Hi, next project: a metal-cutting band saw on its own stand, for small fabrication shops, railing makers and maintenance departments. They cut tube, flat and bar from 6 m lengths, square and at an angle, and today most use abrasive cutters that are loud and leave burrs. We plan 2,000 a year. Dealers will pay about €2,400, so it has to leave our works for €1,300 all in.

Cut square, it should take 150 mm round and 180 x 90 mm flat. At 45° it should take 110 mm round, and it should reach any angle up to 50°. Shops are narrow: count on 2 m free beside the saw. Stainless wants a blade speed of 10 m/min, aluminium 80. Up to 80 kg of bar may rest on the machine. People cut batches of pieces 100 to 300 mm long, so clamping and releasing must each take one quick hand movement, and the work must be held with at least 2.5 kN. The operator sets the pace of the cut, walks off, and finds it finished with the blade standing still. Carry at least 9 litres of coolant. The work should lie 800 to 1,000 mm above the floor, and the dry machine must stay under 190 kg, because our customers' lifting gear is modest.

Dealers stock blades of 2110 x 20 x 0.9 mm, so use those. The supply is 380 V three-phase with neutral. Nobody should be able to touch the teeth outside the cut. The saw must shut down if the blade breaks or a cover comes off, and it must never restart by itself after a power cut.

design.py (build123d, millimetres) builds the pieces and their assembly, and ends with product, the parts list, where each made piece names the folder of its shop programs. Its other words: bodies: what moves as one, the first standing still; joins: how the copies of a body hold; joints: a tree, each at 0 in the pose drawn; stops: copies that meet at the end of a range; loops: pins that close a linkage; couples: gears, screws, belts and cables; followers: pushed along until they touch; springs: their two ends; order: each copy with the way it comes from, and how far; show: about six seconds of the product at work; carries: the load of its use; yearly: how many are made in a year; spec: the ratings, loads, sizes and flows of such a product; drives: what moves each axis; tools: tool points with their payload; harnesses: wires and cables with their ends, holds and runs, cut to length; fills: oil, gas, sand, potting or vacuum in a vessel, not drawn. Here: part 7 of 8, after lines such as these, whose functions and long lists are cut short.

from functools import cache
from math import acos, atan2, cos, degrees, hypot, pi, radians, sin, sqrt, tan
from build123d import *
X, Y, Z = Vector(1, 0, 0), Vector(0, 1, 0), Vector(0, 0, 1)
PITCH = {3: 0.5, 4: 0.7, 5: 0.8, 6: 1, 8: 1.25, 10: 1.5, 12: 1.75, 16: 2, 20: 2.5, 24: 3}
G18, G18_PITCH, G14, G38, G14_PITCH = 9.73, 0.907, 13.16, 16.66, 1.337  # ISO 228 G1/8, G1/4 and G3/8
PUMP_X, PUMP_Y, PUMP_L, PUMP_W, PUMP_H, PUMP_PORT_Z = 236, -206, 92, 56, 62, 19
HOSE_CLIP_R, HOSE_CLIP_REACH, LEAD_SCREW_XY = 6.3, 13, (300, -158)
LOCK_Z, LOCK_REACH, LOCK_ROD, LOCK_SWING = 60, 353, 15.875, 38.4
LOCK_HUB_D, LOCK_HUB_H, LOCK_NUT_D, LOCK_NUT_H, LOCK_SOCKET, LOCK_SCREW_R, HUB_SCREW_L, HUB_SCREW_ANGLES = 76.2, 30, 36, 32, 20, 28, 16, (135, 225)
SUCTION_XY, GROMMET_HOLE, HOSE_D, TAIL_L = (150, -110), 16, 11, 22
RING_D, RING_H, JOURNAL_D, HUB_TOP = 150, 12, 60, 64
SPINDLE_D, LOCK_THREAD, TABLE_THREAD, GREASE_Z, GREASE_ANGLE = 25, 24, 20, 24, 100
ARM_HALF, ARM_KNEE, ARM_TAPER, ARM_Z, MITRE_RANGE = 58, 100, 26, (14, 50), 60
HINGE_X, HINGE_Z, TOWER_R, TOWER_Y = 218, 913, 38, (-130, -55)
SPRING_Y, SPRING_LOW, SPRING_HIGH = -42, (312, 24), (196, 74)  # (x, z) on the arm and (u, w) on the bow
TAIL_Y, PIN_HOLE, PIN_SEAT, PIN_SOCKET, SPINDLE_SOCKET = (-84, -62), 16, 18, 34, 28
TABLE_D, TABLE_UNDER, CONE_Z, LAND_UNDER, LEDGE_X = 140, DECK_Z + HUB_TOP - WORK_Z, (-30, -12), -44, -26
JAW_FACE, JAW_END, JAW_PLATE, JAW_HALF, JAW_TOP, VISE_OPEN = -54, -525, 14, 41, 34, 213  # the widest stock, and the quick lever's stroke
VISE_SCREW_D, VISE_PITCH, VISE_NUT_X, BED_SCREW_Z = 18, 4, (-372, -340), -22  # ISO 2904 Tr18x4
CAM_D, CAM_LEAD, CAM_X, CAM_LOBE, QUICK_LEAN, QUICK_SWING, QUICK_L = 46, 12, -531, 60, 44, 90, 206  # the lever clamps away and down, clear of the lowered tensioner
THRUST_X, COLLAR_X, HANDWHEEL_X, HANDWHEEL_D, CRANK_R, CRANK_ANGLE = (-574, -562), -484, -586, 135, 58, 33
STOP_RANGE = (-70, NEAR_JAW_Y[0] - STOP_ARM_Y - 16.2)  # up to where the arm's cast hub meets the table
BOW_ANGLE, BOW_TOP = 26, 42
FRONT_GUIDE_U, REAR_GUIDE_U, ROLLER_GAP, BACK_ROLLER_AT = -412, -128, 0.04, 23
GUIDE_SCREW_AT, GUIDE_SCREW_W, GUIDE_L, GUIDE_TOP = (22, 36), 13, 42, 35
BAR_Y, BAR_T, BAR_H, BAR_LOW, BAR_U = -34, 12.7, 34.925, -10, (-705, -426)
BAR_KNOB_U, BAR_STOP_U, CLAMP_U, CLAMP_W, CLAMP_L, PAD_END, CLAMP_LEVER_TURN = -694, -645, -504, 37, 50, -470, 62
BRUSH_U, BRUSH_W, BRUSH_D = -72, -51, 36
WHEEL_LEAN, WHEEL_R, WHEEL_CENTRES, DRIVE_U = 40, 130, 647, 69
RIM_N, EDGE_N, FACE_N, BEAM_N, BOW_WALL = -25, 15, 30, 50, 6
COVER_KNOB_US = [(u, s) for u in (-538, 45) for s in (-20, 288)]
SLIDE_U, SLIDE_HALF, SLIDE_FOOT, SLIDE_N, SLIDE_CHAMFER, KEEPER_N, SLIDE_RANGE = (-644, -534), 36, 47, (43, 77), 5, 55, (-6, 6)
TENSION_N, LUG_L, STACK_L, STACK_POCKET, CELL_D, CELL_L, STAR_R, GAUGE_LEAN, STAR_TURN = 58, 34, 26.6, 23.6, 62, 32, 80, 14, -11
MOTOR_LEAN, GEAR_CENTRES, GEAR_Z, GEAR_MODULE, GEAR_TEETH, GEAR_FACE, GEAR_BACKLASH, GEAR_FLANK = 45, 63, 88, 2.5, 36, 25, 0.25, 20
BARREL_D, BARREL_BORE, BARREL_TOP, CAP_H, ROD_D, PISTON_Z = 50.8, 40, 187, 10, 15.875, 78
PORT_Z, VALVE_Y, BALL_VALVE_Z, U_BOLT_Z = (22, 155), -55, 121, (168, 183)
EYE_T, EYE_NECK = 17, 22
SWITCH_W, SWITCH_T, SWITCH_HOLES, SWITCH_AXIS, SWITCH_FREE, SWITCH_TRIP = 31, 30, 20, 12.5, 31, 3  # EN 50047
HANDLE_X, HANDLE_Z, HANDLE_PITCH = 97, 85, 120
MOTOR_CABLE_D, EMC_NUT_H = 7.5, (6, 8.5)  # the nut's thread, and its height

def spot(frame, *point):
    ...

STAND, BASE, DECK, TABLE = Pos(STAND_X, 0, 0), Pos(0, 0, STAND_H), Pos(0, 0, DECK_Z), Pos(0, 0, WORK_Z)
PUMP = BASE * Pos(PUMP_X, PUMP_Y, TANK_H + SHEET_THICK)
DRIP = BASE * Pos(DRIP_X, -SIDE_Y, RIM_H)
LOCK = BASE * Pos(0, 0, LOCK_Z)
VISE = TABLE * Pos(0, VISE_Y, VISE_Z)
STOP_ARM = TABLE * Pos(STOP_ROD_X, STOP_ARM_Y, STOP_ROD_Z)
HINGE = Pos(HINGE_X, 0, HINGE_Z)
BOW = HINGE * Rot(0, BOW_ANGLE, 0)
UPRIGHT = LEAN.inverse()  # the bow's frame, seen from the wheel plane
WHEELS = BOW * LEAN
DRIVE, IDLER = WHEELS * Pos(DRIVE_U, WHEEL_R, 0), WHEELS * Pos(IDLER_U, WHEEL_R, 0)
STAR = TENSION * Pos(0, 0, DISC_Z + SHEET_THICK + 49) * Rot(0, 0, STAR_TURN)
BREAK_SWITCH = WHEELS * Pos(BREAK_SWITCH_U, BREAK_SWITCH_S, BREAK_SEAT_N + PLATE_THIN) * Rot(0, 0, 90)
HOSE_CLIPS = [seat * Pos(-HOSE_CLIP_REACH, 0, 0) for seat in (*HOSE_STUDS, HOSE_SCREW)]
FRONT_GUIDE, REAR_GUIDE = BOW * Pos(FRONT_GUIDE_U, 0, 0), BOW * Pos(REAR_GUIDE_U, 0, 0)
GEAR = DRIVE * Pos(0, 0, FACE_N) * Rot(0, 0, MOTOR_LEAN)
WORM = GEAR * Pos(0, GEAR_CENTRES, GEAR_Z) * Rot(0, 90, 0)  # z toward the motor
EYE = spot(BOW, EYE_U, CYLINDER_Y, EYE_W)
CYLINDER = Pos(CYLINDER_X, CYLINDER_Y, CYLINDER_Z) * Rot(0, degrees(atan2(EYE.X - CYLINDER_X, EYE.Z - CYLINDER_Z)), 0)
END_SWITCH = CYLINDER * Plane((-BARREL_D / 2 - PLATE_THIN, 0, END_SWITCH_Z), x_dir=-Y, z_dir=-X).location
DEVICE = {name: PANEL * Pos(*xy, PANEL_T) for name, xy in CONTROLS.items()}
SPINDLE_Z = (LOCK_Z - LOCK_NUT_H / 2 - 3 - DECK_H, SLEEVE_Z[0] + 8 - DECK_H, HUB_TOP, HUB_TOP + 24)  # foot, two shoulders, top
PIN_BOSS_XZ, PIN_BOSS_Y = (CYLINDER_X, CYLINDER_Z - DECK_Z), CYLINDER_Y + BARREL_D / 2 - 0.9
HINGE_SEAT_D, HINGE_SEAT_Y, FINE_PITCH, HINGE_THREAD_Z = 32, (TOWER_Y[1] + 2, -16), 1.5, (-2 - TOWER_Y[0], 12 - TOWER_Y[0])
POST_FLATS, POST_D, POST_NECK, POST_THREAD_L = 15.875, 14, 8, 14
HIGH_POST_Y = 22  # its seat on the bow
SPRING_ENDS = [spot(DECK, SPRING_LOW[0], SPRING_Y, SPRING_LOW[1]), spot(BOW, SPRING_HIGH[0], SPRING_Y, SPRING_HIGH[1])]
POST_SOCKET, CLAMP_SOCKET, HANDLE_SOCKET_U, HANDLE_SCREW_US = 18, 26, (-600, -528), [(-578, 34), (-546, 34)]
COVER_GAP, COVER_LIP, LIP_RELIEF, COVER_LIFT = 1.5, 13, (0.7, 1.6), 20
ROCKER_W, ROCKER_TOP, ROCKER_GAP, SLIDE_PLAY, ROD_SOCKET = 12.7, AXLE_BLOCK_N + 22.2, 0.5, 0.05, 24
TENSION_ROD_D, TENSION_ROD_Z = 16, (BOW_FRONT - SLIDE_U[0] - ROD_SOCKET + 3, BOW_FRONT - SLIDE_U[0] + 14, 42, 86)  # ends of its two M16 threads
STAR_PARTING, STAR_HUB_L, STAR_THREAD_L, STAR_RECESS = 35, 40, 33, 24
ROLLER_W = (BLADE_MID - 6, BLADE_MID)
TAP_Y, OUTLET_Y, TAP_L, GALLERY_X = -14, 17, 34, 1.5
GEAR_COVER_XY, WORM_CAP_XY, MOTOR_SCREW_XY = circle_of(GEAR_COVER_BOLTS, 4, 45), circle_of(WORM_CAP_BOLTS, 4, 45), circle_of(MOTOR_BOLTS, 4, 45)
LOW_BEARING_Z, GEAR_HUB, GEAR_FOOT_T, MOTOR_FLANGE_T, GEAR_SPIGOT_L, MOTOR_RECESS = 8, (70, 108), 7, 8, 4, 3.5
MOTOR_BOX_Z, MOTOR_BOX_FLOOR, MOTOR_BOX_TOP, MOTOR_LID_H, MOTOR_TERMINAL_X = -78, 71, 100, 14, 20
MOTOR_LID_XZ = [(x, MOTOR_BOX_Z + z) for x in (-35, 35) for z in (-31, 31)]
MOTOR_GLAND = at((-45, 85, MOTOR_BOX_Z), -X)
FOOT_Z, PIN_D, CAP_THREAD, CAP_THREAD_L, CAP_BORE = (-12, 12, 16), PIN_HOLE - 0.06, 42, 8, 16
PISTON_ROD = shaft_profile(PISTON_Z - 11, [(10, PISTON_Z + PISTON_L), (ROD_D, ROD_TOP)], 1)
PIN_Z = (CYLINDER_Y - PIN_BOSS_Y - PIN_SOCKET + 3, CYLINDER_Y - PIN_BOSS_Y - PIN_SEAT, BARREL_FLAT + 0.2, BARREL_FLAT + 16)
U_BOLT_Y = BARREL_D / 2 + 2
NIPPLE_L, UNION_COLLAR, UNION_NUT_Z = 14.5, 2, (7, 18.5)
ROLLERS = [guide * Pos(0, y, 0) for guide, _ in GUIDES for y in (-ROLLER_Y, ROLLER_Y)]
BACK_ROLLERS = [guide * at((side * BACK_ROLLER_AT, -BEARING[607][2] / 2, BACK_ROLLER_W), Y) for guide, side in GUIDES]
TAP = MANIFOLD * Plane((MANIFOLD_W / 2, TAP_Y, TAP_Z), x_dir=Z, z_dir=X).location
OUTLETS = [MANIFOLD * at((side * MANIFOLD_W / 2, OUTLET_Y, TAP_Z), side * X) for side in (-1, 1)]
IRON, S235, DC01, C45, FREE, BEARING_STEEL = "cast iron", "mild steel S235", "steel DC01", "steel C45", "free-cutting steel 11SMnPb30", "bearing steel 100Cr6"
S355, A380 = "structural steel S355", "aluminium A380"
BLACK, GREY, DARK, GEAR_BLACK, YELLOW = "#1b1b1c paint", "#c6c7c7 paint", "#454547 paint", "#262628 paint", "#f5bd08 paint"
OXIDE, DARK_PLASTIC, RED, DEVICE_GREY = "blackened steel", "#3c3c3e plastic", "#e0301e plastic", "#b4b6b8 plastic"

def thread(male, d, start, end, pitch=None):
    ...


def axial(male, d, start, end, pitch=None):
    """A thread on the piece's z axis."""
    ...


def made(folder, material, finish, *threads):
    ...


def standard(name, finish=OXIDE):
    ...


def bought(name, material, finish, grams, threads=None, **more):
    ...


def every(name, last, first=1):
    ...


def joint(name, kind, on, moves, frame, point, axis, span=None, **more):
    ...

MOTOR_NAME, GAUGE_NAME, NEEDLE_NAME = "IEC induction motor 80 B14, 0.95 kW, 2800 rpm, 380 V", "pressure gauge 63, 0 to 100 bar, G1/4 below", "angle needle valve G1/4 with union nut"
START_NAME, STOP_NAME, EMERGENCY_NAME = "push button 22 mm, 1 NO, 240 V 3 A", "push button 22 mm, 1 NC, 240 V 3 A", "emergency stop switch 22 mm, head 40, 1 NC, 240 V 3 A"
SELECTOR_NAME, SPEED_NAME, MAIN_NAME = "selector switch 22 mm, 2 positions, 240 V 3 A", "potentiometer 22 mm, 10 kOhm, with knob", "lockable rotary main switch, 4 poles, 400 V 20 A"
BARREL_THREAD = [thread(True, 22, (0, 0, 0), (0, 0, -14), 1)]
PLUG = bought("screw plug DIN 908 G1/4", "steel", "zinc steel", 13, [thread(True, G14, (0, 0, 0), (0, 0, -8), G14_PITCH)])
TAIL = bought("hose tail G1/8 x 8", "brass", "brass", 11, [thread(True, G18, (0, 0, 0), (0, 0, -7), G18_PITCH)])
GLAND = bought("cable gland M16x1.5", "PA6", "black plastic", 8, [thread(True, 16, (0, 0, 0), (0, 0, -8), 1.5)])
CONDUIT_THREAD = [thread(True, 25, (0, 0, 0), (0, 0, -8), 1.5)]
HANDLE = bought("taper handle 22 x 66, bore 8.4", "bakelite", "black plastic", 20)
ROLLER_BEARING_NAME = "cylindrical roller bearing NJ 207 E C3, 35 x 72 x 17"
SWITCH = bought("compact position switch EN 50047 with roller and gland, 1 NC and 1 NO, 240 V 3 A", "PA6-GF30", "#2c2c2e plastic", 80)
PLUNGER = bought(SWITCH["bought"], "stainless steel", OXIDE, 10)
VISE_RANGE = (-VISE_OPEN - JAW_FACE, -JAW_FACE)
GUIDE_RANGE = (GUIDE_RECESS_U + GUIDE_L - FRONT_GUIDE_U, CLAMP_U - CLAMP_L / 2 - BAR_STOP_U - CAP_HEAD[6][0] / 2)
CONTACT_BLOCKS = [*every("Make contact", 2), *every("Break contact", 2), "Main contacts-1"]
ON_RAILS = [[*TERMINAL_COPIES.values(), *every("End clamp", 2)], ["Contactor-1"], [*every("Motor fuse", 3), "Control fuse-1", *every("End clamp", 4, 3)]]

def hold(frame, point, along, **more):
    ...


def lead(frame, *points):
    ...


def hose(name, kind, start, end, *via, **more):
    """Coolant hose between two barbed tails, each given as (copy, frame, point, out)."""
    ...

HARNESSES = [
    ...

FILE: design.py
    hose("Pressure hose", "clear PVC hose", ("Coolant pump-1", PUMP, (84, -6, PUMP_PORT_Z), X), ("Manifold hose tail-3", TAP, (0, 0, TAP_L + TAIL_L), Z),
         310, *lead(BASE, (366, -180, 156), (372, -120, 158), (364, -50, 152)), "wall", 173, "corner", 640, *lead(BASE, (385, 315, 116), (480, 355, 160), (520, 295, 300)), *lead(WHEELS, (175, 296, -22)), "bow", 312,
         holds={key: hold(clip, (0, 0, HOSE_CLIP_R), Y, by=f"Hose clip-{k + 1}") for k, (key, clip) in enumerate(zip(("wall", "corner", "bow"), HOSE_CLIPS))}),
    hose("Front guide hose", "clear PVC hose", ("Manifold hose tail-1", OUTLETS[0], (0, 0, TAIL_L), Z), ("Guide hose tail-1", FRONT_GUIDE, (-BACK_ROLLER_AT, 0, GUIDE_TOP + TAIL_L), Z),
         455, *lead(WHEELS, (-405, 338, 14), (-450, 325, 40), (-445, 260, 62), (-436, 170, 76))),
    hose("Rear guide hose", "clear PVC hose", ("Manifold hose tail-2", OUTLETS[1], (0, 0, TAIL_L), Z), ("Guide hose tail-2", REAR_GUIDE, (BACK_ROLLER_AT, 0, GUIDE_TOP + TAIL_L), Z),
         510, *lead(WHEELS, (-125, 350, 16), (-52, 335, 32), (-36, 262, 60), (-72, 150, 54))),
]

product = {
    "name": "Mitring metal band saw with stand",
    "yearly": 2000,
    "pieces": {
        # Stand
        "Stand side": made("stand_side", DC01, BLACK),
        "Stand end": made("stand_end", DC01, BLACK),
        "Stand gusset": made("stand_gusset", S235, BLACK),
        "Stand bolt": standard("ISO4017 M8x16"),
        "Stand nut": standard("ISO4032 M8"),
        # Base
        "Base floor": made("base_floor", S235, BLACK),
        "Base near side": made("base_near_side", S235, BLACK),
        "Base far side": made("base_far_side", S235, BLACK),
        "Deck": made("deck", S235, BLACK),
        "Pivot plate": made("pivot_plate", S235, BLACK),
        "Pivot sleeve": made("pivot_sleeve", S235, BLACK),
        "Tank ledge": made("tank_ledge", S235, BLACK),
        "Base boss": made("base_boss", S235, BLACK),
        "Front tab": made("front_tab", S235, BLACK),
        "Stop block": made("stop_block", S235, BLACK),
        "Mitre stop bolt": standard("ISO4017 M10x40"),
        "Mitre stop nut": standard("ISO4035 M10"),
        "Base washer": bought("serrated lock washer DIN 6798 A M10, 10.5 x 18 x 0.9", "spring steel", "zinc steel", 1),
        "Base bolt": standard("ISO4762 M10x20"),
        "Drain boss": made("drain_boss", S235, BLACK),
        "Drain plug": PLUG,
        "Front plate": made("front_plate", DC01, BLACK),
        "Front screw": standard("ISO4762 M8x12"),
        "Front washer": standard("ISO7089 M8"),
        "Tank cover": made("tank_cover", S235, BLACK),
        "Tank washer": bought("serrated lock washer DIN 6798 A M5, 5.3 x 10 x 0.6", "spring steel", "zinc steel", 0.3),
        "Tank screw": standard("ISO7380 M5x8"),
        "Coolant pump": bought("self-priming coolant pump 220 V 45 W, 6 L/min", "PP", "#6a6c6e plastic", 1100),
        "Pump screw": standard("ISO7380 M5x12"),
        "Pump nut": standard("CLINCH M5", "zinc steel"),
        "Hose clip": bought("plain steel loop clip for a hose of 11, band 10, M5", "steel", "zinc steel", 4),
        "Hose clip screw": standard("ISO7380 M5x8"),
        "Hose clip stud": standard("STUD M5x12", "zinc steel"),
        "Hose clip nut": standard("ISO4032 M5", "zinc steel"),
        "Clip nut": standard("CLINCH M4", "zinc steel"),
        "Suction grommet": bought("rubber grommet for a 16 mm hole, 16 x 11, 3 mm panel", "rubber NBR", "black rubber", 2),
        "Suction strainer": bought("suction strainer 32, hose tail 8", "PP", "white plastic", 8),
        "Stock rest": made("stock_rest", S235, BLACK),
        "Rest bolt": standard("ISO4017 M8x16"),
        "Rest nut": standard("ISO4032 M8"),
        "Drip tray": made("drip_tray", DC01, BLACK),
        "Drip hook": made("drip_hook", S235, BLACK),
        # Swivel
        "Pivot ring": made("pivot_ring", IRON, GREY),
        "Ring screw": standard("ISO4762 M6x20"),
        "Spindle": made("spindle", C45, OXIDE, axial(True, LOCK_THREAD, *SPINDLE_Z[:2]), axial(True, TABLE_THREAD, *SPINDLE_Z[2:])),
        "Lock washer": standard("ISO7089 M24"),
        "Lock nut": made("lock_nut", FREE, OXIDE, axial(False, LOCK_THREAD, -LOCK_NUT_H / 2, LOCK_NUT_H / 2)),
        "Lock hub": made("lock_hub", S235, BLACK),
        "Hub screw": bought("cup point set screw ISO 4029, M8 x 16", "steel", OXIDE, 5, [thread(True, 8, (0, 0, 0), (0, 0, -HUB_SCREW_L))]),
        "Lock lever": made("lock_lever", C45, BLACK),
        "Lock screw": standard("ISO4026 M6x8"),
        "Lock grip": bought("ribbed push-on grip 16 x 110", "rubber", "black rubber", 45),
        "Swivel arm": made("swivel_arm", IRON, GREY, thread(False, 10, *[(SPRING_LOW[0], y, SPRING_LOW[1]) for y in TAIL_Y]),
                           thread(False, 12, *[(PIN_BOSS_XZ[0], PIN_BOSS_Y + depth, PIN_BOSS_XZ[1]) for depth in (PIN_SEAT, PIN_SOCKET)])),
        "Grease nipple": bought("grease nipple M6, DIN 71412 A, straight", "steel", "zinc steel", 3, [thread(True, 6, (0, 0, 0), (0, 0, -5.5))]),
        "Mitre scale": made("mitre_scale", "aluminium 5052-H32", "aluminium"),
        "Scale screw": standard("ISO7045 M4x8"),
        "Hinge bearing cup": bought("taper roller bearing 32006, 30 x 55 x 17", BEARING_STEEL, "ground steel", 60),
        "Hinge bearing cone": bought("taper roller bearing 32006, 30 x 55 x 17", BEARING_STEEL, "ground steel", 110),
        "Upper stop bolt": standard("ISO4017 M10x40"),
        "Upper stop nut": standard("ISO4035 M10"),
        "Depth stop bolt": standard("ISO4017 M10x50"),
        "Depth stop nut": standard("ISO4032 M10"),
        "Lower spring post": made("lower_spring_post", FREE, OXIDE, axial(True, 10, -POST_THREAD_L, 0)),
        # Table and vise
        "Table": made("table", IRON, GREY, axial(False, TABLE_THREAD, TABLE_UNDER, TABLE_UNDER + SPINDLE_SOCKET)),
        "Pointer": made("pointer", DC01, OXIDE),
        "Pointer screw": standard("ISO7045 M4x8"),
        "Bed support": made("bed_support", S235, BLACK),
        "Support screw": standard("ISO4762 M8x20"),
        "Support washer": standard("ISO7089 M8"),
        "Support nut": standard("ISO4032 M8"),
        "Vise nut": made("vise_nut", "bronze CuSn12", "bronze"),
        "Vise jaw": made("vise_jaw", IRON, GREY),
        "Thrust pin": standard("ISO2338 10x65", "ground steel"),
        "Thrust ring": made("thrust_ring", C45, OXIDE),
        "Quick lever": made("quick_lever", "ductile iron", DARK),
        "Vise screw": made("vise_screw", C45, OXIDE),
        "Spring collar": made("spring_collar", FREE, OXIDE),
        "Collar pin": standard("ISO2338 4x28"),
        "Vise spring": bought("compression spring 3.5 x 27.5, 36 free", "spring steel", OXIDE, 28),
        "Vise handwheel": made("vise_handwheel", "PA6-GF30", DARK_PLASTIC),
        "Handwheel bush": made("handwheel_bush", FREE, OXIDE),
        "Crank insert": standard("INSERT M8x12", "brass"),
        "Handwheel pin": standard("ISO2338 5x24"),
        "Crank handle": HANDLE,
        "Crank screw": standard("ISO4762 M8x75"),
        "Crank nut": standard("ISO4032 M8"),
        "Stop rod": made("stop_rod", C45, "zinc steel"),
        "Stop rod screw": standard("ISO4026 M6x16"),
        "Stop arm": made("stop_arm", IRON, DARK),
        "Stop knob": bought("star knob 40, M8x22", "PA6", "black plastic", 30, [thread(True, 8, (0, 0, 0), (0, 0, -22))]),
        # Bow
        "Bow": made("bow", IRON, GREY, thread(False, 10, *[spot(UPRIGHT, SPRING_HIGH[0], HIGH_POST_Y + depth, SPRING_HIGH[1]) for depth in (0, POST_SOCKET)])),
        "Hinge shaft": made("hinge_shaft", C45, OXIDE),
        "Dust cover": made("dust_cover", FREE, OXIDE),
        "Hinge nut": bought("slotted locknut with locking insert KMK 6, M30x1.5", "steel", OXIDE, 55, [thread(False, 30, (0, 0, 0), (0, 0, 9), 1.5)]),
        "Upper spring post": made("upper_spring_post", FREE, OXIDE, axial(True, 10, -POST_THREAD_L, 0)),
        "Bow spring": bought("tension spring 3.6 x 36, 106 free, 35 N initial tension, with screwed-in eyes", "spring steel", OXIDE, 220),
        "Bow cover": made("bow_cover", DC01, BLACK),
        "Jaw pocket": made("jaw_pocket", DC01, BLACK),
        "Cover knob": bought("star knob 32, M6x12", "PA6", "black plastic", 15, [thread(True, 6, (0, 0, 0), (0, 0, -12))]),
        "Name plate": made("name_plate", "aluminium 5052-H32", YELLOW),
        "Name plate screw": standard("ISO7380 M3x6", "zinc steel"),
        "Bow gland": GLAND,
        "Cable clip": bought("plain steel loop clip for a cable of 6, band 10, M4", "steel", "zinc steel", 2),
        "Clip screw": standard("ISO7380 M4x8"),
        "Cover switch": bought("tongue-operated safety door switch 30 x 30 x 60, IP67, positive-opening NC, 240 V 3 A", "PA6-GF30", RED, 70),
        "Cover switch screw": standard("ISO4762 M4x40"),
        "Key tab": made("key_tab", S235, BLACK),
        "Cover key": bought("angled actuator tongue for the cover's interlock", "stainless steel", "steel", 11),
        "Cover key screw": bought("tamper-proof button head screw M4 x 6", "steel", "zinc steel", 1, [axial(True, 4, 0, -6)]),
        # Wheels and blade
        "Blade": bought("bimetal band saw blade M42, 2110 x 20 x 0.9, 5 teeth an inch", "spring steel", "#55524f steel", 280, flexible=True),
        "Drive wheel": made("drive_wheel", IRON, "cast iron"),
        "Wheel support washer": bought("hardened support washer DIN 988, 28 x 40 x 2", "spring steel", OXIDE, 10),
        "Wheel washer": bought("large washer 10.5 x 40 x 3", "steel", "zinc steel", 27),
        "Wheel lock washer": bought("pair of wedge lock washers M10, 10.7 x 16.6 x 2.5", "steel", "zinc steel", 2),
        "Wheel bolt": standard("ISO4017 M10x25"),
        "Idler wheel": made("idler_wheel", IRON, "cast iron"),
        "Idler bearing outer": standard("BEARING 6204-2RS", "steel"),
        "Idler bearing inner": standard("BEARING 6204-2RS", "steel"),
        "Idler spacer": made("idler_spacer", FREE, "steel"),
        "Idler axle": made("idler_axle", C45, "steel"),
        "Idler washer": bought("large washer ISO 7093 M8, 8.4 x 24 x 2", "steel", "zinc steel", 6),
        "Idler bolt": standard("ISO4017 M8x16"),
        # Tensioner
        "Tension slide": made("tension_slide", IRON, GREY, thread(False, TENSION_ROD_D, *[(SLIDE_U[0] + depth, WHEEL_R, TENSION_N) for depth in (0, ROD_SOCKET)])),
        "Axle block": made("axle_block", C45, OXIDE),
        "Tracking screw": standard("ISO4762 M10x50"),
        "Tracking washer": standard("ISO7089 M10"),
        "Keeper": made("keeper", S235, "#77777a steel"),
        "Keeper screw": standard("ISO4762 M8x20"),
        "Tension rod": made("tension_rod", C45, OXIDE, axial(True, TENSION_ROD_D, *TENSION_ROD_Z[:2]), axial(True, TENSION_ROD_D, *TENSION_ROD_Z[2:])),
        "Tension lock nut": standard("ISO4035 M16"),
        "Disc spring stack": bought("disc spring DIN 2093 A 31.5 x 16.3 x 1.75, stack of seven nested pairs, 29.4 free", "spring steel", OXIDE, 110),
        "Trip disc": made("trip_disc", S235, "#5c5c5e steel"),
        "Load cell": made("load_cell", C45, "chrome"),
        "Cell piston": made("cell_piston", C45, "chrome"),
        "Cell outer seal": standard("ORING 40x2", "black rubber"),
        "Cell inner seal": standard("ORING 20x2", "black rubber"),
        "Thrust bearing seat": bought("caged axial ball bearing, size 51103", BEARING_STEEL, "ground steel", 16),
        "Thrust bearing race": bought("caged axial ball bearing, size 51103", BEARING_STEEL, "ground steel", 9),
        "Tension handwheel": made("tension_handwheel", "ductile iron", DARK, axial(False, TENSION_ROD_D, 0, STAR_THREAD_L)),
        "Gauge stem": bought(GAUGE_NAME, "brass", "brass", 38, [thread(True, G14, (0, 0, 0), (0, 0, -8), G14_PITCH)]),
        "Gauge case": bought(GAUGE_NAME, "stainless steel", "chrome", 110),
        "Gauge dial": bought(GAUGE_NAME, "aluminium", "white paint", 4),
        "Gauge pointer": bought(GAUGE_NAME, "aluminium", "black paint", 0.4),
        "Gauge glass": bought(GAUGE_NAME, "PC", "clear", 6),
        "Break switch": SWITCH,
        "Break switch plunger": PLUNGER,
        "Break switch washer": standard("ISO7089 M4"),
        "Break switch screw": standard("ISO4762 M4x35"),
        "Break switch plate": made("break_switch_plate", S235, OXIDE),
        "Break plate washer": standard("ISO7089 M5"),
        "Break plate screw": standard("ISO4762 M5x16"),
        # Blade guides
        "Front guide head": made("front_guide_head", C45, OXIDE),
        "Rear guide head": made("rear_guide_head", C45, OXIDE),
        "Guide screw": standard("ISO4762 M6x25"),
        "Roller axle": made("roller_axle", C45, OXIDE),
        "Roller eccentric": made("roller_eccentric", C45, OXIDE),
        "Roller spacer": made("roller_spacer", FREE, OXIDE),

        "Roller washer": standard("ISO7089 M6"),
        "Roller nut": standard("ISO4032 M6"),
        "Roller set screw": standard("ISO4026 M4x8"),
        "Side roller inner": standard("BEARING 607-2RS", "steel"),
        "Side roller outer": standard("BEARING 607-2RS", "steel"),
        "Back roller inner": standard("BEARING 607-2RS", "steel"),
        "Back roller outer": standard("BEARING 607-2RS", "steel"),
        "Back roller washer": made("back_roller_washer", FREE, OXIDE),
        "Back roller pin": made("back_roller_pin", C45, "steel"),
        "Guide hose tail": TAIL,
        "Guide bar": made("guide_bar", C45, OXIDE),
        "Guide jack screw": standard("ISO4026 M4x12"),
        "Bar handle": HANDLE,
        "Bar handle screw": standard("ISO4762 M8x65"),
        "Bar stop screw": standard("ISO4762 M6x10"),
        "Guide clamp": made("guide_clamp", "ductile iron", BLACK),
        "Clamp washer": standard("ISO7089 M10"),
        "Clamp lever": bought("adjustable clamping lever 95, M10x32", "zinc", BLACK, 150, [thread(True, 10, (0, 0, 0), (0, 0, -32))]),
        "Guard pin": standard("ISO2338 4x12", "ground steel"),
        "Guard bracket": made("guard_bracket", S235, YELLOW),
        "Blade guard": made("blade_guard", DC01, YELLOW),
        "Guard shield": made("guard_shield", DC01, YELLOW),
        "Guard washer": standard("ISO7089 M6"),
        "Guard bolt": standard("ISO4017 M6x16"),
        "Rear guard": made("rear_guard", DC01, BLACK),
        "Guard screw": standard("ISO4762 M6x10"),
        "Brush bracket": made("brush_bracket", DC01, BLACK),
        "Brush bracket screw": standard("ISO4017 M6x10"),
        "Brush axle": bought("shoulder screw ISO 7379 6 x 12, M5", "steel", OXIDE, 6, [thread(True, 5, (0, 0, 0), (0, 0, -9.5))]),
        "Brush nut": standard("ISO4032 M5"),
        "Chip brush": bought("brass wire wheel brush 36 x 6", "brass", "brass", 18),
        # Coolant fittings
        "Manifold": made("manifold", "aluminium 6061-T6", "aluminium"),
        "Manifold screw": standard("ISO4762 M4x25", "zinc steel"),
        "Manifold plug": standard("ISO4026 M6x5", "zinc steel"),
        "Coolant tap": bought("mini ball valve G1/8", "brass", "nickel", 35, [thread(True, G18, (0, 0, 0), (0, 0, -7), G18_PITCH), thread(False, G18, (0, 0, TAP_L), (0, 0, TAP_L - 9), G18_PITCH)]),
        "Coolant tap lever": bought("mini ball valve G1/8", "PA6", DARK_PLASTIC, 3),
        "Manifold hose tail": TAIL,
        # Worm gear and motor
        "Gear housing": made("gear_housing", "aluminium A356", GEAR_BLACK),
        "Gear screw": standard("ISO4762 M8x25"),
        "Gear washer": standard("ISO7089 M8"),
        "Gear cover": made("gear_cover", A380, DARK),
        "Oil sight glass": bought("oil level sight glass G3/8 with sealing ring", "aluminium", "aluminium", 8, [thread(True, G38, (0, 0, 0), (0, 0, -8), G14_PITCH)]),
        "Gear cover seal": standard("ORING 100x2", "black rubber"),
        "Gear cover screw": standard("ISO4762 M6x14"),
        "Worm cap": made("worm_cap", A380, GEAR_BLACK),
        "Motor flange": made("motor_flange", A380, GEAR_BLACK),
        "Worm cap seal": standard("ORING 51x2", "black rubber"),
        "Worm cap screw": standard("ISO4762 M6x16"),
        "Oil plug": PLUG,
        "Breather": bought("gearbox breather and filler plug G1/4", "brass", "nickel", 22, PLUG["threads"]),
        "Output seal": bought("rotary shaft seal 35 x 47 x 7, type A, FKM", "rubber FKM", "black rubber", 11),
        "Worm seal": bought("rotary shaft seal 30 x 47 x 7, type A, FKM", "rubber FKM", "black rubber", 15),
        "Output shaft": made("output_shaft", "alloy steel 42CrMo4", "steel"),
        "Shaft key": bought("parallel key DIN6885 A 8 x 7 x 28", C45, "steel", 11),
        "Worm wheel": bought("hobbed worm wheel DIN 3975, module 2.5, 36 teeth, throated, for a one-start right-hand worm at 63 centres, bore 28 H7 with keyway", "bronze CuSn12", "bronze", 1370),
        "Main bearing inner": bought(ROLLER_BEARING_NAME, BEARING_STEEL, "ground steel", 85),
        "Main bearing outer": bought(ROLLER_BEARING_NAME, BEARING_STEEL, "ground steel", 225),
        "Tail bearing inner": standard("BEARING 6205", "steel"),
        "Tail bearing outer": standard("BEARING 6205", "steel"),
        "Worm": made("worm", "case-hardening steel 16MnCr5", "ground steel"),
        "Worm bearing inner": standard("BEARING 6006-2RS", "steel"),  # greased for life, for the upper one stands above the oil; the room between it and the lip seal is packed with grease
        "Worm bearing outer": standard("BEARING 6006-2RS", "steel"),
        "Motor housing": bought(MOTOR_NAME, "aluminium", GEAR_BLACK, 7700, [*[thread(False, 6, (x, y, 0), (x, y, -12)) for x, y in MOTOR_SCREW_XY], thread(False, 25, MOTOR_GLAND.position, spot(MOTOR_GLAND, 0, 0, -6), 1.5),
                                                                           *[thread(False, 4, (x, MOTOR_BOX_TOP, z), (x, MOTOR_BOX_TOP - 12, z)) for x, z in MOTOR_LID_XZ]]),
        "Motor lid": bought("terminal box lid, frame 80", "aluminium", GEAR_BLACK, 95),  # comes with the motor
        "Motor lid screw": standard("ISO4762 M4x20", "zinc steel"),
        "Motor gland": bought("EMC conduit fitting M25x1.5 with cable seal and contact spring for the screen", "brass", "nickel", 75, CONDUIT_THREAD),
        "Motor cowl": bought(MOTOR_NAME, "mild steel", GEAR_BLACK, 285),
        "Motor shaft": bought(MOTOR_NAME, C45, "steel", 855),
        "Motor bolt": standard("ISO4017 M6x16"),
        # Feed cylinder
        "Cylinder bracket": made("cylinder_bracket", "ductile iron", GREY),
        "Cylinder bracket screw": standard("ISO4762 M8x30"),
        "Cylinder bracket dowel": standard("ISO2338 8x30", "ground steel"),
        "Eye screw": standard("ISO4762 M10x40"),
        "Cylinder pin": made("cylinder_pin", C45, OXIDE, axial(True, 12, *PIN_Z[:2]), axial(True, 12, *PIN_Z[2:])),
        "Cylinder nut": standard("ISO7040 M12", "zinc steel"),
        "Cylinder foot": made("cylinder_foot", S355, GEAR_BLACK),
        "Cylinder barrel": made("cylinder_barrel", S355, GEAR_BLACK, axial(False, CAP_THREAD, BARREL_TOP - CAP_THREAD_L, BARREL_TOP, FINE_PITCH)),
        "Cylinder cap": made("cylinder_cap", FREE, OXIDE, axial(True, CAP_THREAD, -CAP_THREAD_L, 0, FINE_PITCH)),
        "Cap seal": bought("flat sealing ring DIN 7603 42 x 49 x 2, copper, for M42", "copper", "copper", 8.5),
        "Bleed seal": bought("flat sealing ring DIN 7603 4 x 8 x 1, copper, for M4", "copper", "copper", 0.3),
        "Bleed screw": standard("ISO4762 M4x6"),
        "Rod seal": standard("ORING 15.5x2", "black rubber"),
        "Rod wiper": bought("metal-cased rod wiper 5/8 x 7/8 x 1/8 inch", "rubber NBR", "black rubber", 2),
        "Piston rod": made("piston_rod", C45, "chrome", axial(True, 10, PISTON_ROD[0][1], PISTON_Z)),
        "Piston": made("piston", "aluminium 6061-T6", "aluminium"),
        "Piston seal": standard("ORING 34x3", "black rubber"),
        "Piston check valve": bought("press-in check valve 6 x 14", "stainless steel", "steel", 2),
        "Piston nut": standard("ISO4032 M10"),
        "Striker": made("striker", DC01, OXIDE),
        "Eye nut": standard("ISO4035 M10"),
        "Rod eye": bought("eye bolt DIN 444 M10x40", "steel", "zinc steel", 55, [thread(True, 10, (0, 0, -13), (0, 0, -EYE_NECK - 18))]),
        "Needle valve": bought(NEEDLE_NAME, "brass", "brass", 75, [thread(True, G14, (0, VALVE_Y, BALL_VALVE_Z + 20), (0, VALVE_Y, BALL_VALVE_Z + 11), G14_PITCH)]),
        "Needle valve nut": bought(NEEDLE_NAME, "brass", "brass", 12, [axial(False, G14, UNION_NUT_Z[0], NIPPLE_L + UNION_COLLAR, G14_PITCH)]),
        "Barrel nipple": bought("reducing nipple G1/8 to G1/4", "steel", "zinc steel", 16, [axial(True, G18, 0, -4, G18_PITCH), axial(True, G14, 5.5, NIPPLE_L, G14_PITCH)]),
        "Needle valve knob": bought(NEEDLE_NAME, "brass", "brass", 35),
        "Ball valve": bought("ball valve G1/4 with lever", "brass", "brass", 65, [thread(False, G14, (0, VALVE_Y, BALL_VALVE_Z + side * 20), (0, VALVE_Y, BALL_VALVE_Z + side * 10), G14_PITCH) for side in (-1, 1)]),
        "Ball valve lever": bought("ball valve G1/4 with lever", "steel", "#1f4a36 plastic", 15),
        "Valve fitting": bought("compression fitting G1/4, tube 6.35", "brass", "nickel", 25, [thread(True, G14, (0, 0, 0), (0, 0, -9), G14_PITCH)]),
        "Barrel fitting": bought("compression fitting G1/8, tube 6.35", "brass", "nickel", 20, [thread(True, G18, (0, 0, 0), (0, 0, -4), G18_PITCH)]),
        "Bypass tube": made("bypass_tube", "copper", "copper"),
        "Switch plate": made("switch_plate", S235, BLACK),
        "U bolt": bought("U-bolt M4 for tube 51", "steel", OXIDE, 15, [thread(True, 4, (-BARREL_D / 2, side * U_BOLT_Y, 0), (-BARREL_D / 2 - 10, side * U_BOLT_Y, 0)) for side in (-1, 1)]),
        "U bolt nut": standard("ISO4032 M4"),
        "End switch": SWITCH,
        "End switch plunger": PLUNGER,
        "End switch screw": standard("ISO4762 M4x35"),
        # Control box
        "Console bracket": made("console_bracket", IRON, GREY),
        "Console bracket screw": standard("ISO4762 M8x25"),
        "Console arm": made("console_arm", S235, GREY),
        "Console arm screw": standard("ISO4762 M8x35"),
        "Console arm washer": standard("ISO7089 M8"),
        "Box floor": made("box_floor", S235, GREY),
        "Box shell": made("box_shell", DC01, GREY),
        "Box screw": standard("ISO4762 M6x16"),
        "Box sill": made("box_sill", DC01, GREY),
        "Box gasket": made("box_gasket", "foam", "black foam"),
        "Box cover": made("box_cover", DC01, GREY),
        "Box cover nut": standard("CLINCH M4", "zinc steel"),
        "Box cover screw": standard("ISO7380 M4x8"),
        "Box handle": bought("bridge handle 120, M6", "PA6-GF30", "black plastic", 55, [thread(False, 6, (0, 0, side * HANDLE_PITCH / 2), (0, -14, side * HANDLE_PITCH / 2)) for side in (-1, 1)]),
        "Box handle screw": standard("ISO4762 M6x12"),
        "Box gland": bought("cable gland M20x1.5", "PA6", "black plastic", 12, [thread(True, 20, (0, 0, 0), (0, 0, -8), 1.5)]),
        "Box gland nut": bought("hex lock nut M20x1.5", "brass", "nickel", 4, [thread(False, 20, (0, 0, 0), (0, 0, 3), 1.5)]),
        "Conduit gland": bought("conduit fitting M25x1.5 with cable seal", "PA6", "black plastic", 20, CONDUIT_THREAD),
        "Conduit gland nut": bought("EMC hex lock nut M25x1.5 with cutting teeth and contact brush for the screen", "brass", "nickel", 25, [thread(False, 25, (0, 0, 0), (0, 0, EMC_NUT_H[0]), 1.5)]),
        "Console tray": made("console_tray", DC01, GREY),
        "Console hood": made("console_hood", DC01, GREY),
        "Console cheek": made("console_cheek", DC01, GREY),
        "Hood seal": bought("self-adhesive closed-cell foam strip 20 x 2, cut to length", "foam", "black foam", 1),
        "Console nut": standard("CLINCH M4", "zinc steel"),
        "Console screw": standard("ISO7380 M4x8"),
        "Control panel": made("control_panel", "aluminium 5052-H32", "#ececec paint"),
        "Start button": bought(START_NAME, "zinc", "chrome", 50, BARREL_THREAD),
        "Start button cap": bought(START_NAME, "PC", "#18b070 plastic", 4),
        "Stop button": bought(STOP_NAME, "zinc", "chrome", 50, BARREL_THREAD),
        "Stop button cap": bought(STOP_NAME, "PC", RED, 4),
        "Emergency stop": bought(EMERGENCY_NAME, "zinc", "chrome", 60, BARREL_THREAD),
        "Emergency stop head": bought(EMERGENCY_NAME, "PC", RED, 15),
        "Emergency stop disc": bought("yellow emergency stop disc 46", "PVC", "#ecd800 plastic", 1),
        "Coolant switch": bought(SELECTOR_NAME, "zinc", "chrome", 50, BARREL_THREAD),
        "Coolant switch knob": bought(SELECTOR_NAME, "PA6", DARK_PLASTIC, 8),
        "Speed potentiometer": bought(SPEED_NAME, "PA6", "black plastic", 25, BARREL_THREAD),
        "Speed knob": bought(SPEED_NAME, "bakelite", "black plastic", 10),
        "Main switch": bought(MAIN_NAME, "PA6", "#d8d8d8 plastic", 110, BARREL_THREAD),
        "Main switch knob": bought(MAIN_NAME, "PA6", DARK_PLASTIC, 25),
        "Device nut": bought("hex lock nut M22x1", "brass", "nickel", 4, [thread(False, 22, (0, 0, 0), (0, 0, 2.5), 1)]),
        "Speed display": bought("snap-in digital panel meter 0 to 10 V, 24 V 0.5 W", "PC", "#d0d2d2 plastic", 25),
        "Make contact": bought("contact block for a 22 mm switch, 1 NO, 240 V 3 A", "PA6", "#2f7d46 plastic", 18),
        "Break contact": bought("contact block for a 22 mm switch, 1 NC, 240 V 3 A", "PA6", RED, 18),
        "Main contacts": bought("isolator switch block, 4 poles, 400 V 20 A", "PA6", DEVICE_GREY, 110),
        # Electrics
        "Small gland": bought("cable gland M12x1.5", "PA6", "black plastic", 4, [thread(True, 12, (0, 0, 0), (0, 0, -8), 1.5)]),
        "Small gland nut": bought("hex lock nut M12x1.5", "brass", "nickel", 2, [thread(False, 12, (0, 0, 0), (0, 0, 2.8), 1.5)]),
        "Box stud": standard("STUD M4x8", "zinc steel"),
        "Box stud nut": standard("ISO4032 M4", "zinc steel"),
        "Earth stud": standard("STUD M5x15", "zinc steel"),
        "Earth nut": standard("ISO4032 M5", "zinc steel"),
        "Mounting rail": bought("top-hat rail EN 60715 35 x 7.5, 54 long", "steel", "zinc steel", 18),
        "Inverter": bought("compact frequency inverter 1.1 kW, 400 V, 3 A, with motor overload protection and run relay, 72 x 142 x 112", "PC-ABS V0", DARK_PLASTIC, 900),
        "Contactor": bought("mini contactor 4-pole 9 A 400 V, 1 NO auxiliary, twin push-in terminals, coil 24 V DC 3 W with suppressor", "PA6 V0", DEVICE_GREY, 225),
        "Motor fuse": bought("rail fuse terminal with fuse 5 x 20, T 6.3 A 500 V", "PA6 V0", DARK_PLASTIC, 16),
        "Control fuse": bought("rail fuse terminal with fuse 5 x 20, T 1 A 250 V", "PA6 V0", DARK_PLASTIC, 16),
        "Earth terminal": bought("rail earth terminal 2.5 mm2, bonded to its rail", "PA6 V0", "#9bc53d plastic", 10),
        "Terminal": bought("push-in rail terminal with three front entries, 2.5 mm2, 20 A", "PA6 V0", DEVICE_GREY, 7),
        "Signal terminal": bought("push-in rail terminal with front entries, 1.5 mm2, 15 A", "PA6 V0", DEVICE_GREY, 4),
        "End clamp": bought("snap-on end bracket for a 35 mm rail", "PA6 V0", DEVICE_GREY, 4),
        "Power supply": bought("enclosed power supply 220 V to 24 V 0.6 A 15 W, class II", "PC V0", "black plastic", 110),
        "Filter fan": bought("snap-in cabinet filter fan, cut-out 67, IP54, 16 m3/h, 24 V 2 W", "PC-ABS V0", DEVICE_GREY, 95),
        "Outlet filter": bought("snap-in cabinet outlet filter, cut-out 67, IP54", "PC-ABS V0", DEVICE_GREY, 35),
    },
    "bodies": {
        "frame": ["Stand side-1", "Deck-1", "Table-1"],
        "drip tray": ["Drip tray-1", *every("Drip hook", 2)],
        "mitre lock": ["Lock nut-1", "Lock hub-1", *every("Hub screw", 2), "Lock lever-1", "Lock screw-1", "Lock grip-1"],
        "swivel": ["Swivel arm-1", "Grease nipple-1", "Mitre scale-1", *every("Scale screw", 2), *every("Hinge bearing cup", 2), "Upper stop bolt-1", "Upper stop nut-1", "Depth stop bolt-1", "Depth stop nut-1",
            "Lower spring post-1", "Bow spring-1", "Cylinder pin-1", "Cylinder nut-1", "Console bracket-1", *every("Console bracket screw", 2), "Console arm-1",
            *every("Console arm screw", 4), *every("Console arm washer", 4), "Box floor-1", "Box shell-1", *every("Box screw", 3), *every("Box sill", 2), "Box gasket-1", "Box cover-1", *every("Box cover nut", 4),
            *every("Box cover screw", 4), "Box handle-1", *every("Box handle screw", 2), "Box gland-1", "Box gland nut-1", "Conduit gland-1", "Conduit gland nut-1", "Console tray-1",
            "Console hood-1", *every("Console cheek", 2), *every("Hood seal", 2), *every("Console nut", 4), *every("Console screw", 4), "Control panel-1", "Start button-1", "Stop button-1", "Emergency stop-1",
            "Emergency stop disc-1", "Coolant switch-1", "Speed potentiometer-1", "Main switch-1", *every("Device nut", 6), "Speed display-1", *every("Make contact", 2),
            *every("Break contact", 2), "Main contacts-1", *every("Small gland", 4), *every("Small gland nut", 4), *every("Box stud", 10), *every("Box stud nut", 10), *every("Earth stud", 3),
            *every("Earth nut", 3), *every("Earth nut", 7, 5), *every("Mounting rail", 3), "Inverter-1", "Power supply-1", "Filter fan-1", "Outlet filter-1", *sum(ON_RAILS, [])],
        "bow": [*every("Hinge bearing cone", 2), "Bow-1", "Hinge shaft-1", *every("Dust cover", 2), "Hinge nut-1", "Upper spring post-1", "Name plate-1", *every("Name plate screw", 4),
            *every("Bow gland", 2), "Cable clip-1", "Clip screw-1", "Cover switch-1", *every("Cover switch screw", 2), "Blade-1",
            *every("Keeper", 2), *every("Keeper screw", 6), "Disc spring stack-1", "Trip disc-1", "Load cell-1",
            "Cell piston-1", "Cell outer seal-1", "Cell inner seal-1", "Bleed seal-2", "Bleed screw-2", "Thrust bearing seat-1", "Gauge stem-1", "Gauge case-1", "Gauge dial-1", "Gauge pointer-1", "Gauge glass-1",
            "Break switch-1", *every("Break switch washer", 2), *every("Break switch screw", 2), "Break switch plate-1", *every("Break plate washer", 2), *every("Break plate screw", 2),
            "Rear guide head-1", *every("Guide screw", 4, 3), "Roller axle-2", "Roller eccentric-2", *every("Roller spacer", 4, 3),
            *every("Roller washer", 4, 3), *every("Roller nut", 4, 3), *every("Roller set screw", 4, 3), *every("Side roller inner", 8, 5), "Back roller inner-2", *every("Back roller washer", 4, 3), "Back roller pin-2", "Guide hose tail-2", "Guide clamp-1",
            "Clamp washer-1", "Rear guard-1", *every("Guard screw", 2), "Brush bracket-1", "Brush bracket screw-1", "Brush axle-1", "Brush nut-1", "Manifold-1", *every("Manifold screw", 2), "Manifold plug-1", "Coolant tap-1",
            *every("Manifold hose tail", 3), "Hose clip-3", "Hose clip screw-1", "Gear housing-1", *every("Gear screw", 4), *every("Gear washer", 4), "Gear cover-1", "Oil sight glass-1", "Gear cover seal-1", *every("Gear cover screw", 4),
            "Worm cap-1", "Motor flange-1", *every("Worm cap seal", 2), *every("Worm cap screw", 8), "Oil plug-1", "Breather-1", "Output seal-1", "Worm seal-1", "Main bearing outer-1", "Tail bearing outer-1",
            *every("Worm bearing outer", 2), "Motor housing-1", "Motor cowl-1", "Motor lid-1", *every("Motor lid screw", 4), "Motor gland-1", *every("Motor bolt", 4),
            "Cylinder bracket-1", *every("Cylinder bracket screw", 3), *every("Cylinder bracket dowel", 2), "Eye screw-1"],
        "jaw": ["Vise jaw-1", "Thrust pin-1", "Vise spring-1"],
        "vise thrust": ["Thrust ring-1"],
        "quick lever": ["Quick lever-1"],
        "vise screw": ["Vise screw-1", "Spring collar-1", "Collar pin-1", "Vise handwheel-1", "Handwheel bush-1", "Crank insert-1", "Handwheel pin-1", "Crank handle-1", "Crank screw-1", "Crank nut-1"],
        "length stop": ["Stop arm-1"],
        "stop knob": ["Stop knob-1"],
        "cover": ["Bow cover-1", "Jaw pocket-1", "Key tab-1", "Cover key-1", *every("Cover key screw", 2)],
        "cover knob 1": ["Cover knob-1"],
        "cover knob 2": ["Cover knob-2"],
        "cover knob 3": ["Cover knob-3"],
        "cover knob 4": ["Cover knob-4"],
        "drive wheel": ["Drive wheel-1", "Wheel support washer-1", "Wheel washer-1", "Wheel lock washer-1", "Wheel bolt-1", "Output shaft-1", *every("Shaft key", 2), "Worm wheel-1", "Main bearing inner-1", "Tail bearing inner-1"],
        "idler": ["Idler wheel-1", *every("Idler bearing outer", 2)],
        "tension slide": [*every("Idler bearing inner", 2), "Idler spacer-1", "Idler axle-1", "Idler washer-1", "Idler bolt-1", "Tension slide-1", "Axle block-1", *every("Tracking screw", 3),
            *every("Tracking washer", 3), "Tension rod-1", "Tension lock nut-1"],
        "tension wheel": ["Thrust bearing race-1", "Tension handwheel-1"],
        "break plunger": ["Break switch plunger-1"],
        "front guide": ["Front guide head-1", *every("Guide screw", 2), "Roller axle-1", "Roller eccentric-1", *every("Roller spacer", 2), *every("Roller washer", 2), *every("Roller nut", 2),
            *every("Roller set screw", 2), *every("Side roller inner", 4), "Back roller inner-1", *every("Back roller washer", 2), "Back roller pin-1", "Guide hose tail-1", "Guide bar-1", *every("Guide jack screw", 4),
            "Bar handle-1", "Bar handle screw-1", "Bar stop screw-1", "Guard pin-1", "Guard bracket-1", "Blade guard-1", "Guard shield-1", "Guard washer-1", "Guard bolt-1"],
        "side roller 1": ["Side roller outer-1"],
        "side roller 2": ["Side roller outer-2"],
        "side roller 3": ["Side roller outer-3"],
        "side roller 4": ["Side roller outer-4"],
        "side roller 5": ["Side roller outer-5"],
        "side roller 6": ["Side roller outer-6"],
        "side roller 7": ["Side roller outer-7"],
        "side roller 8": ["Side roller outer-8"],
        "back roller 1": ["Back roller outer-1"],
        "back roller 2": ["Back roller outer-2"],
        "guide clamp lever": ["Clamp lever-1"],
        "brush": ["Chip brush-1"],
        "tap": ["Coolant tap lever-1"],
        "rotor": ["Worm-1", *every("Worm bearing inner", 2), "Motor shaft-1"],
        "barrel": ["Cylinder barrel-1", "Cylinder foot-1", "Rod wiper-1", "Cylinder cap-1", "Cap seal-1", "Bleed seal-1", "Bleed screw-1", "Rod seal-1", "Barrel nipple-1",
            "Needle valve-1", "Needle valve nut-1", "Ball valve-1", "Valve fitting-1", "Barrel fitting-1", "Bypass tube-1",
            "Switch plate-1", *every("U bolt", 2), *every("U bolt nut", 4), "End switch-1", *every("End switch screw", 2)],
        "piston": ["Piston rod-1", "Piston-1", "Piston seal-1", "Piston check valve-1", "Piston nut-1", "Striker-1", "Eye nut-1", "Rod eye-1"],
        "feed knob": ["Needle valve knob-1"],
        "hold lever": ["Ball valve lever-1"],
        "end plunger": ["End switch plunger-1"],
        "start button": ["Start button cap-1"],
        "stop button": ["Stop button cap-1"],
        "emergency button": ["Emergency stop head-1"],
        "coolant knob": ["Coolant switch knob-1"],
        "speed knob": ["Speed knob-1"],
        "main knob": ["Main switch knob-1"],
    },
    # Pipe threads, plugs and the piston's nut are made up with anaerobic sealant, and the pivot ring is bedded on it; the spindle, the spring posts, the cylinder's pin and the eye screw take threadlocker.
    "joins": [
        *[[f"Stand gusset-{k}", f"Stand side-{1 + (k > 4)}", "weld"] for k in range(1, 9)],  # all welds are MIG fillets
        *[[copy, "Base floor-1", "weld"] for copy in ("Base near side-1", "Base far side-1", "Deck-1", *every("Base boss", 4))],
        *[[copy, "Deck-1", "weld"] for copy in ("Base near side-1", "Base far side-1", "Pivot plate-1", "Stop block-1", "Stop block-2")],  # the tank's seams are continuous
        ["Tank ledge-1", "Base near side-1", "weld"], ["Tank ledge-2", "Base far side-1", "weld"],
        ["Drain boss-1", "Base floor-1", "weld"], ["Pivot sleeve-1", "Pivot plate-1", "weld"], ["Front tab-1", "Base near side-1", "weld"], ["Front tab-2", "Base far side-1", "weld"],
        *[[hook, "Drip tray-1", "weld"] for hook in every("Drip hook", 2)], ["Jaw pocket-1", "Bow cover-1", "weld"], ["Key tab-1", "Bow cover-1", "weld"], *[[copy, "Guard bracket-1", "weld"] for copy in ("Blade guard-1", "Guard shield-1")],
        ["Lock grip-1", "Lock lever-1", "press"], ["Thrust pin-1", "Vise jaw-1", "press"], ["Collar pin-1", "Vise screw-1", "press"], ["Handwheel pin-1", "Vise screw-1", "press"],
        *[[cup, "Swivel arm-1", "press"] for cup in every("Hinge bearing cup", 2)], ["Hinge shaft-1", "Bow-1", "press"],
        *[[dowel, "Bow-1", "press"] for dowel in every("Cylinder bracket dowel", 2)], ["Guard pin-1", "Front guide head-1", "press"],
        ["Idler axle-1", "Axle block-1", "press"], *[[ring, "Idler wheel-1", "press"] for ring in every("Idler bearing outer", 2)],
        *[[f"Back roller pin-{k}", f"{end} guide head-1", "press"] for k, end in ((1, "Front"), (2, "Rear"))],
        *[[f"Back roller inner-{k}", f"Back roller pin-{k}", "press"] for k in (1, 2)],
        ["Output seal-1", "Gear housing-1", "press"], ["Worm seal-1", "Motor flange-1", "press"],
        ["Drive wheel-1", "Output shaft-1", "press"], ["Main bearing inner-1", "Output shaft-1", "press"], ["Tail bearing inner-1", "Output shaft-1", "press"], *[[ring, "Worm-1", "press"] for ring in every("Worm bearing inner", 2)],
        ["Cylinder foot-1", "Cylinder barrel-1", "weld"], ["Rod wiper-1", "Cylinder cap-1", "press"],
        ["Piston check valve-1", "Piston-1", "press"], ["Bypass tube-1", "Valve fitting-1", "crimp"], ["Bypass tube-1", "Barrel fitting-1", "crimp"],  # the compression fittings' nuts squeeze their ferrules onto the tube
        ["Box floor-1", "Box shell-1", "weld"], ["Console tray-1", "Box shell-1", "weld"], *[[cheek, "Console hood-1", "weld"] for cheek in every("Console cheek", 2)],
        *[[nut, "Box shell-1", "press"] for nut in every("Box cover nut", 4)], *[[nut, "Console tray-1", "press"] for nut in every("Console nut", 4)],
        *[[sill, "Box shell-1", "weld"] for sill in every("Box sill", 2)], *[[strip, "Console hood-1", "glue"] for strip in every("Hood seal", 2)],
        ["Speed display-1", "Console hood-1", "snap"], ["Outlet filter-1", "Console hood-1", "snap"], ["Filter fan-1", "Box shell-1", "snap"],
        *[[contacts, device, "snap"] for contacts, device in zip(CONTACT_BLOCKS, ("Start button-1", "Coolant switch-1", "Stop button-1", "Emergency stop-1", "Main switch-1"))],
        *[[device, f"Mounting rail-{k + 1}", "snap"] for k, row in enumerate(ON_RAILS) for device in row],
        *[[stud, "Box shell-1", "press"] for stud in (*every("Box stud", 8), "Earth stud-1", "Earth stud-3")], *[[stud, "Console tray-1", "press"] for stud in every("Box stud", 10, 9)],
        ["Earth stud-2", "Console hood-1", "press"], *[[stud, "Base floor-1", "press"] for stud in ("Earth stud-4", *every("Hose clip stud", 2))],
        *[[nut, "Tank cover-1", "press"] for nut in [*every("Pump nut", 2), "Clip nut-1"]], ["Suction grommet-1", "Tank cover-1", "snap"], ["Suction strainer-1", "Base floor-1", "rests"],
        ["Vise handwheel-1", "Handwheel bush-1", "overmould"], ["Crank insert-1", "Vise handwheel-1", "press"],
    ],
    "joints": [
        joint("mitre lock", "screw", "frame", "mitre lock", LOCK, (0, 0, 0), -Z, (0, LOCK_SWING), pitch=PITCH[24]),
        joint("mitre", "hinge", "frame", "swivel", DECK, (0, 0, HUB_TOP / 2), Z, (0, MITRE_RANGE), after={"mitre lock": 30}, holds_by=["Table-1", "Swivel arm-1"]),
        joint("bow", "hinge", "swivel", "bow", HINGE, (0, sum(TOWER_Y) / 2, 0), Y, (-BOW_ANGLE, BOW_TOP - BOW_ANGLE), holds_by=["Cylinder barrel-1", "Piston seal-1"]),  # it rests on the oil that the ball valve traps under the piston
        joint("cylinder swing", "hinge", "swivel", "barrel", CYLINDER, (0, 0, 0), Y),
        joint("cylinder stroke", "slide", "barrel", "piston", CYLINDER, (0, 0, BARREL_TOP), Z),
        joint("end switch", "slide", "barrel", "end plunger", END_SWITCH, (0, 10, SWITCH_AXIS), -Y, (0, 6)),
        joint("feed knob", "hinge", "barrel", "feed knob", CYLINDER, (0, VALVE_Y, PORT_Z[1] + 15), Z),  # its needle screws in over a few turns
        joint("hold lever", "hinge", "barrel", "hold lever", CYLINDER, (0, VALVE_Y - 10, BALL_VALVE_Z), -Y, (0, 90), holds_by=["Ball valve-1", "Ball valve lever-1"]),
        joint("motor", "hinge", "bow", "rotor", WORM, (0, 0, 0), Z),
        joint("drive wheel", "hinge", "bow", "drive wheel", GEAR, (0, 0, LOW_BEARING_Z), Z),
        joint("tension wheel", "hinge", "bow", "tension wheel", STAR, (0, 0, 0), Z, [360 * end / PITCH[16] for end in SLIDE_RANGE]),  # with the load cell it also rides 2.8 out on the disc springs
        joint("tension slide", "slide", "bow", "tension slide", IDLER, (0, 0, KEEPER_N), X, SLIDE_RANGE),
        joint("idler", "hinge", "tension slide", "idler", IDLER, (0, 0, 0), Z),
        joint("break switch", "slide", "bow", "break plunger", BREAK_SWITCH, (0, 10, SWITCH_AXIS), -Y, (-SWITCH_TRIP, SWITCH_TRIP)),
        joint("guide clamp", "screw", "bow", "guide clamp lever", BOW, (CLAMP_U, BAR_Y, CLAMP_W), -Y, (0, 90), pitch=PITCH[10]),
        joint("front guide", "slide", "bow", "front guide", BOW, (CLAMP_U, BAR_Y - BAR_T / 2, BAR_LOW + BAR_H / 2), X, GUIDE_RANGE, after={"guide clamp": 90}, holds_by=["Guide clamp-1", "Guide bar-1"]),
        *[joint(f"side roller {k + 1}", "hinge", "front guide" if k < 4 else "bow", f"side roller {k + 1}", ROLLERS[k // 2], (0, 0, ROLLER_W[k % 2] + 3), Z) for k in range(8)],
        *[joint(f"back roller {k + 1}", "hinge", on, f"back roller {k + 1}", BACK_ROLLERS[k], (0, 0, 3), Z) for k, on in enumerate(("front guide", "bow"))],
        joint("brush", "hinge", "bow", "brush", BOW, (BRUSH_U, 0, BRUSH_W), Y),
        # The knobs leave their threads after ten turns; the cover is then drawn off by hand, and is clear of the bow after 34
        *[joint(f"cover knob {k + 1}", "screw", "bow", f"cover knob {k + 1}", WHEELS, (*place, RIM_N), -Z, (0, 360 * COVER_LIFT / PITCH[6]), pitch=PITCH[6], comes_out=True) for k, place in enumerate(COVER_KNOB_US)],
        joint("cover", "slide", "bow", "cover", IDLER, (0, 0, RIM_N), -Z, (0, COVER_LIFT), comes_out=True, holds_by=["Cover knob-1", "Bow cover-1"], after={f"cover knob {k}": 360 * COVER_LIFT / PITCH[6] for k in range(1, 5)}),
        joint("tap", "hinge", "bow", "tap", TAP, (0, 7, TAP_L / 2), Y, (0, 90), holds_by=["Coolant tap-1", "Coolant tap lever-1"]),
        joint("drip tray", "slide", "frame", "drip tray", DRIP, (0, 0, 0), Z, (0, 24), loose=True),  # it only hangs on the rim
        joint("vise", "slide", "frame", "vise thrust", VISE, (THRUST_X[1], 0, 0), X, VISE_RANGE),
        joint("vise screw", "hinge", "vise thrust", "vise screw", VISE, (THRUST_X[1], 0, 0), X, [360 * end / VISE_PITCH for end in VISE_RANGE], holds_by=["Thrust ring-1", "Vise screw-1"]),
        joint("quick lever", "hinge", "vise thrust", "quick lever", VISE, (THRUST_X[1], 0, 0), -X, (0, QUICK_SWING), holds_by=["Quick lever-1", "Vise jaw-1"]),
        joint("quick stroke", "slide", "vise thrust", "jaw", VISE, (-250, 0, 0), X, (0, CAM_LEAD * QUICK_SWING / 360)),
        joint("stop knob", "screw", "length stop", "stop knob", STOP_ARM, (15, 0, 0), X, (0, 360), pitch=PITCH[8]),
        joint("length stop", "slide", "frame", "length stop", STOP_ARM, (0, 0, 0), Y, STOP_RANGE, comes_out=True, after={"stop knob": 180}, holds_by=["Stop knob-1", "Stop rod-1"]),  # it also swings aside about its rod
        *[joint(f"{name} button", "slide", "swivel", f"{name} button", DEVICE[name], (0, 0, 0), -Z, (0, 4)) for name in ("start", "stop", "emergency")],
        *[joint(f"{name} knob", "hinge", "swivel", f"{name} knob", DEVICE[name], (0, 0, 0), -Z, span) for name, span in (("coolant", (0, 90)), ("speed", (-135, 135)), ("main", (0, 90)))],
    ],
    "stops": [
        {"joint": "mitre", "at": 0, "between": ["Swivel arm-1", "Mitre stop bolt-1"]},
        {"joint": "mitre", "at": MITRE_RANGE, "between": ["Swivel arm-1", "Mitre stop bolt-2"]},
        {"joint": "bow", "at": -BOW_ANGLE, "between": ["Bow-1", "Depth stop bolt-1"]},
        {"joint": "bow", "at": BOW_TOP - BOW_ANGLE, "between": ["Bow-1", "Upper stop bolt-1"]},
        {"joint": "front guide", "at": GUIDE_RANGE[0], "between": ["Front guide head-1", "Bow-1"]},
        {"joint": "front guide", "at": GUIDE_RANGE[1], "between": ["Bar stop screw-1", "Guide clamp-1"]},
        {"joint": "length stop", "at": STOP_RANGE[1], "between": ["Stop arm-1", "Table-1"]},
    ],
    "loops": [{"between": ["piston", "bow"], "at": list(EYE), "axis": list(Y)}],
    "couples": [
        {"follows": "drive wheel", "drive": "motor", "ratio": 1 / GEAR_TEETH, "between": ["Worm wheel-1", "Worm-1"]},
        {"follows": "idler", "drive": "drive wheel", "between": ["Idler wheel-1", "Drive wheel-1"], "belt": "Blade-1"},
        {"follows": "tension slide", "drive": "tension wheel", "ratio": PITCH[16] / 360, "between": ["Tension rod-1", "Tension handwheel-1"]},
        {"follows": "vise", "drive": "vise screw", "ratio": VISE_PITCH / 360, "between": ["Vise nut-1", "Vise screw-1"]},
    ],
    "followers": [
        {"joint": "quick stroke", "between": ["Vise jaw-1", "Quick lever-1"], "toward": -1},
        {"joint": "end switch", "between": ["End switch plunger-1", "Striker-1"], "toward": -1},
        {"joint": "break switch", "between": ["Break switch plunger-1", "Trip disc-1"], "toward": -1},
    ],
    "springs": [
        {"copy": "Bow spring-1", "from": ["swivel", list(SPRING_ENDS[0])], "to": ["bow", list(SPRING_ENDS[1])]},
        {"copy": "Vise spring-1", "from": ["jaw", list(spot(VISE, JAW_END + JAW_PLATE, 0, 0))], "to": ["vise screw", list(spot(VISE, COLLAR_X, 0, 0))]},
    ],
